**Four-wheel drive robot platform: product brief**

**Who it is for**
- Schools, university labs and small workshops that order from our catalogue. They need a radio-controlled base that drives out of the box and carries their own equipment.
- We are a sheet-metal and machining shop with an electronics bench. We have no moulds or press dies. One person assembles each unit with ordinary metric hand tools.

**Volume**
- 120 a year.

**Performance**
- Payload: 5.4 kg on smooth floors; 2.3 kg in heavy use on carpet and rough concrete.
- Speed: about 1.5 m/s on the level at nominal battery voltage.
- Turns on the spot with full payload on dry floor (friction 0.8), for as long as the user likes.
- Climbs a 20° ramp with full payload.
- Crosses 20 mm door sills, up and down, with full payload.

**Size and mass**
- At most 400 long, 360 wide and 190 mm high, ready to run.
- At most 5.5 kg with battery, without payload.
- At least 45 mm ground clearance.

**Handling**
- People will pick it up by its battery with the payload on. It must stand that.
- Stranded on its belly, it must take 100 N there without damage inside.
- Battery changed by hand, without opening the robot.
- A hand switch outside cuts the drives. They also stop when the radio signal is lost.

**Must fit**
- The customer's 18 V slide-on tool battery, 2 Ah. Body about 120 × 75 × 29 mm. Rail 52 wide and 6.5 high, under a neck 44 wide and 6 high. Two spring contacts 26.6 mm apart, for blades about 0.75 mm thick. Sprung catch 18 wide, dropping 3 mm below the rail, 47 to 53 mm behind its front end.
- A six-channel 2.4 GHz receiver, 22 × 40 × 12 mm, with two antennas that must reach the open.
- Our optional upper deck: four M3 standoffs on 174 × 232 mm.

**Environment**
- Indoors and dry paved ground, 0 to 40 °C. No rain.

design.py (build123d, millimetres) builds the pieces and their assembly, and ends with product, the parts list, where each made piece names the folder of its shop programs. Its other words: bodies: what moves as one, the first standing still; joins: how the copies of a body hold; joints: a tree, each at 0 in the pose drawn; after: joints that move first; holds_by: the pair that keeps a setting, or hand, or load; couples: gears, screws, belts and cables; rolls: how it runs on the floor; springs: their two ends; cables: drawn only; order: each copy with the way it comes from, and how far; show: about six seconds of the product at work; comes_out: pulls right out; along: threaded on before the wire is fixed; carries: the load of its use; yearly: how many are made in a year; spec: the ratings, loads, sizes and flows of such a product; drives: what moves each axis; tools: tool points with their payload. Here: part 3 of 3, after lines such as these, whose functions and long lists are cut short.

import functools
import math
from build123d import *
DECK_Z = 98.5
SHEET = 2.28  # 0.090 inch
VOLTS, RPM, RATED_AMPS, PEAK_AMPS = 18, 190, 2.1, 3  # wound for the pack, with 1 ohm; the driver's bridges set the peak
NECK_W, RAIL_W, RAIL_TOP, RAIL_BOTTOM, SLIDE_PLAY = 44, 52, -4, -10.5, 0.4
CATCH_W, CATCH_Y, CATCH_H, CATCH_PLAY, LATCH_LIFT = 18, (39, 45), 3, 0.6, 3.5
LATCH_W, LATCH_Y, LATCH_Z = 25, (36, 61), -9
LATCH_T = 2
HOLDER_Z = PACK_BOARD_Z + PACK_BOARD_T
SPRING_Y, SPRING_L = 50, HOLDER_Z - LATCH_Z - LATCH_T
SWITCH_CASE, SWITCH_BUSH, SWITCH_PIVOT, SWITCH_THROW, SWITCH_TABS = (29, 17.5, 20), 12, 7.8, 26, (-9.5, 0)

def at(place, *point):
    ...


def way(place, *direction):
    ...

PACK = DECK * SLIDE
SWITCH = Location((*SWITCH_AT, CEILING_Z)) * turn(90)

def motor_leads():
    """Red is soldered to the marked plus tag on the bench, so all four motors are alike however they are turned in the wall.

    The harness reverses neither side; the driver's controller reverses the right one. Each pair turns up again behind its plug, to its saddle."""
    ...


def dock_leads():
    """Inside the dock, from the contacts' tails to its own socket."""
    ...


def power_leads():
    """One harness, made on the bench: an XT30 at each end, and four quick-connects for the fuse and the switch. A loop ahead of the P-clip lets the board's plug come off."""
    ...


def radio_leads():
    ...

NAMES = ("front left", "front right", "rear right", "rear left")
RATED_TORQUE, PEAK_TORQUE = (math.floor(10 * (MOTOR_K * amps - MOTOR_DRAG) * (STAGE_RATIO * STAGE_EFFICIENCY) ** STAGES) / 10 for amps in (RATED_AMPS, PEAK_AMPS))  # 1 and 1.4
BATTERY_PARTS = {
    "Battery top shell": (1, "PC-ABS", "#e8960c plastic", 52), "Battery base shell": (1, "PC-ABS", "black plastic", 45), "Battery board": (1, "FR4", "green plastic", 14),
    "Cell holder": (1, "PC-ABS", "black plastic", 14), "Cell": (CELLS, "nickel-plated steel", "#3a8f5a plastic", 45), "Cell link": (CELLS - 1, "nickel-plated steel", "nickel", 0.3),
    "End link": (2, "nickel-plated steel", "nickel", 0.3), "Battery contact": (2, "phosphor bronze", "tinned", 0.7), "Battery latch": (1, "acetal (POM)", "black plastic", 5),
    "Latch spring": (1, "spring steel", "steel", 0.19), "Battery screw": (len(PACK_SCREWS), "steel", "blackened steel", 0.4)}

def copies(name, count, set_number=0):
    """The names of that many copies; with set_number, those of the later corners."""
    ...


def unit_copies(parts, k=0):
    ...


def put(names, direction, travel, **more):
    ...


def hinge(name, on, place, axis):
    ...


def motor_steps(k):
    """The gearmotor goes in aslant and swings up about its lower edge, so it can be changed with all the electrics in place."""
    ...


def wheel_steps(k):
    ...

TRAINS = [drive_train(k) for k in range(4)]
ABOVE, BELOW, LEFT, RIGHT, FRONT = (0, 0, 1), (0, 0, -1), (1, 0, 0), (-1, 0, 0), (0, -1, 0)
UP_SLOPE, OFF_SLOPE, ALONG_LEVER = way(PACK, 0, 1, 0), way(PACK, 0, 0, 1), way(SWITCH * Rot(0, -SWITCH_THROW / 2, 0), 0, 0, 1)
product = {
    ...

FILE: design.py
    "joints": [
        *(joint for train in TRAINS for joint in train[1]),
        {"name": "battery", "type": "slide", "on": "chassis", "moves": "battery", "at": list(at(PACK, 0, 20, RAIL_TOP)), "axis": list(UP_SLOPE), "range": [0, 65],
         "comes_out": True, "after": {"latch": LATCH_LIFT}, "holds_by": ["Battery latch-1", "Dock left half-1"]},  # the catch's recess lies in both halves
        {"name": "latch", "type": "slide", "on": "battery", "moves": "latch", "at": list(at(PACK, 0, SPRING_Y, LATCH_Z)), "axis": list(OFF_SLOPE), "range": [0, LATCH_LIFT]},
        {**hinge("main switch", "chassis", at(SWITCH, 0, 0, SWITCH_PIVOT), way(SWITCH, 0, 1, 0)), "range": [0, SWITCH_THROW], "holds_by": ["Switch lever-1", "Main switch-1"]},
    ],
    # The planets mesh with sun and ring; each couple names the carrier on which its gear rides
    "couples": [couple for train in TRAINS for couple in train[2]],
    "springs": [{"copy": "Latch spring-1", "from": ["battery", list(at(PACK, 0, SPRING_Y, HOLDER_Z))], "to": ["latch", list(at(PACK, 0, SPRING_Y, LATCH_Z + LATCH_T))]}],
    # A turn on the spot asks 0.045 m x friction x the wheel's load: 0.65 N m with the heavy-use payload of 2.3 kg and 0.92 with the light-use 5.4 kg, at a friction of 0.8.
    # At the rated torque the motor turns 12,200 rpm on 14.6 V, and winding and bridge drop 2.6 V more: 190 rpm at the wheel (1.5 m/s) on the 18 V pack.
    # The peak needs 4.7 V at standstill with a warm winding, so the pack gives it down to its cut-off at 15 V.
    "drives": [{"joint": name, "by": [f"Motor can-{k + 1}", f"Armature-{k + 1}"], "rated": RATED_TORQUE, "peak": PEAK_TORQUE, "speed": 6 * RPM, "brake": False}
               for k, name in enumerate(NAMES)],
    "rolls": {"along": list(FRONT), "wheels": [[name, f"Tyre-{k + 1}"] for k, name in enumerate(NAMES)]},
    # Each wheel sits straight on its gearmotor's shaft, so the front bearing takes 3 times the shaft's load: with this payload 87 N standing,
    # and 830 N off a step of 25, under the 698's static rating of 910 N.
    "tools": [{"on": "Chassis-1", "at": [0, -70, DECK_Z], "payload_kg": 5.4}],
    "carries": [{"on": ["Chassis-1"], "newtons": 53}],
    # Rail 1, 18 V (15 to 20), 8.4 A rated, 12 A for 5 s: battery, dock contacts, the dock's XT30, 15 A fuse, main switch (the stop: it cuts all drives), XT30, driver. 16 AWG.
    #   Driver channel 1, 6 A peak: front left and rear left motors. Each has a DRV8874 bridge limited to 3 A, a JST VH plug and two 20 AWG leads.
    #   Driver channel 2, 6 A peak: front right and rear right motors, likewise.
    #   Each bridge reports its motor's current to the controller, which allows the rated 2.1 A for good and 3 A for 5 s, then holds that side to 2.1 A until it has cooled.
    #   The fuse guards only the wiring.
    # Rail 2, 5 V, 0.05 A, from the driver's regulator: its controller, and the receiver by two servo leads that bring back throttle and steering.
    #   A buffer on the driver lifts the receiver's 3.3 V pulses to the controller's 5 V.
    # The receiver's two antennas leave through the front wall. There are no brakes, encoders or fans.
    "cables": [*dock_leads(), *power_leads(), *motor_leads(), *radio_leads()],
    "order": [
        {"put": ["Chassis-1"]},
        put(copies("End ledge", 2), BELOW, 10), put(copies("Rivet nut", 6), BELOW, 15), put(copies("Antenna grommet", 2), FRONT, 10),
        {"group": "sink", "steps": [{"put": ["Heat sink-1"]}, put(copies("Board standoff", 4), ABOVE, 10)]},
        put("@sink", BELOW, 45), put(copies("Sink screw", 4), ABOVE, 10),
        {"group": "dock right", "steps": [{"put": ["Dock right half-1"]}, put(copies("Insert", 2, 1), BELOW, 10), put("Cross nut-1", RIGHT, 20)]},
        {"group": "contacts", "steps": [{"put": ["Contact block-1"]}, put("Dock contact-1", LEFT, 10), put("Dock contact-2", RIGHT, 10)]},
        {"group": "dock", "steps": [{"put": ["Dock left half-1"]}, put(copies("Insert", 2), BELOW, 10), put(copies("Dowel", 2), RIGHT, 15),
                                    put("@contacts", RIGHT, 25), put("Dock socket-1", RIGHT, 15), put("@dock right", RIGHT, 30), put("Cross screw-1", LEFT, 70)]},
        {"put": ["Main switch-1", "Switch lever-1"], "path": [[0, 0, -SWITCH_BUSH], list(-20 * ALONG_LEVER), [0, 0, -40]]},
        {"put": ["Switch nut-1"], "path": [[0, 0, SWITCH_BUSH - SHEET], list(20 * ALONG_LEVER)]},
        put("Warning label-1", ABOVE, 15),
        {"put": ["Fuse holder-1"], "path": [[0, -15, 0], [0, 0, -45]]}, put("Holder screw-1", ABOVE, 15),
        {"put": ["Holder nut-1"], "path": [[0, 0, -20], [0, -10, 0], [0, 0, -25]]}, put("Fuse-1", BELOW, 45),
        {"group": "driver", "steps": [{"put": ["Driver board-1"]}, put([*copies("Motor socket", 4), "Supply socket-1", "Radio socket-1"], BELOW, 10)]},
        put("Thermal pad-1", BELOW, 45), put("@driver", BELOW, 45), put(copies("Board screw", 4), BELOW, 45),
        put("@dock", ABOVE, 20), put(copies("Dock screw", 4), BELOW, 45),
        put("Foam tape-1", BELOW, 45), put("Receiver-1", BELOW, 45), put(copies("Wire saddle", 4), BELOW, 45),
        *(step for k in range(4) for step in motor_steps(k)),
        put(["Dock plug-1", *copies("Flag receptacle", 2)], BELOW, 45), {"put": copies("Receptacle", 2), "path": [[0, -10, 0], [0, 0, -45]]},  # the power harness
        {"put": ["Supply plug-1"], "path": [[-10, 0, 0], [0, 0, -45]]},
        put("P-clip-1", BELOW, 45), put("Clip screw-1", ABOVE, 15), put("Clip washer-1", BELOW, 45), put("Clip nut-1", BELOW, 45),  # wrapped round it, then screwed down
        put([*copies("Motor plug", 4), "Radio plug-1", *copies("Servo plug", 2)], BELOW, 35),
        *(step for k in range(4) for step in wheel_steps(k)),
        put("Bottom cover-1", BELOW, 10), put(copies("Cover screw", 6), BELOW, 10),
        put(unit_copies(BATTERY_PARTS), UP_SLOPE, 65),  # the catch rides up its ramp and springs into the dock's recess
    ],
    "show": [{"move": {"main switch": SWITCH_THROW}, "seconds": 0.5}, {"move": {"roll": 480}, "seconds": 2}, {"move": {"roll": 0}, "seconds": 2},
             {"move": {"main switch": 0, "latch": LATCH_LIFT}, "seconds": 0.4}, {"move": {"battery": 60}, "seconds": 0.7}, {"move": {"battery": 0}, "seconds": 0.7},
             {"move": {"latch": 0}, "seconds": 0.2}],
    "spec": {"size": [323, 355, 167], "grams": 5000, "volts": VOLTS,
             "loads": [*({"joint": name, "newton_metres": PEAK_TORQUE} for name in NAMES), {"in": "Inner tube-1", "bar": 2.5},
                       {"on": "Battery base shell-1", "newtons": 100, "way": list(ABOVE)},  # lifted by its battery, with its payload
                       {"on": "Bottom cover-1", "newtons": 100, "way": list(ABOVE)}]},  # stranded on its belly
}
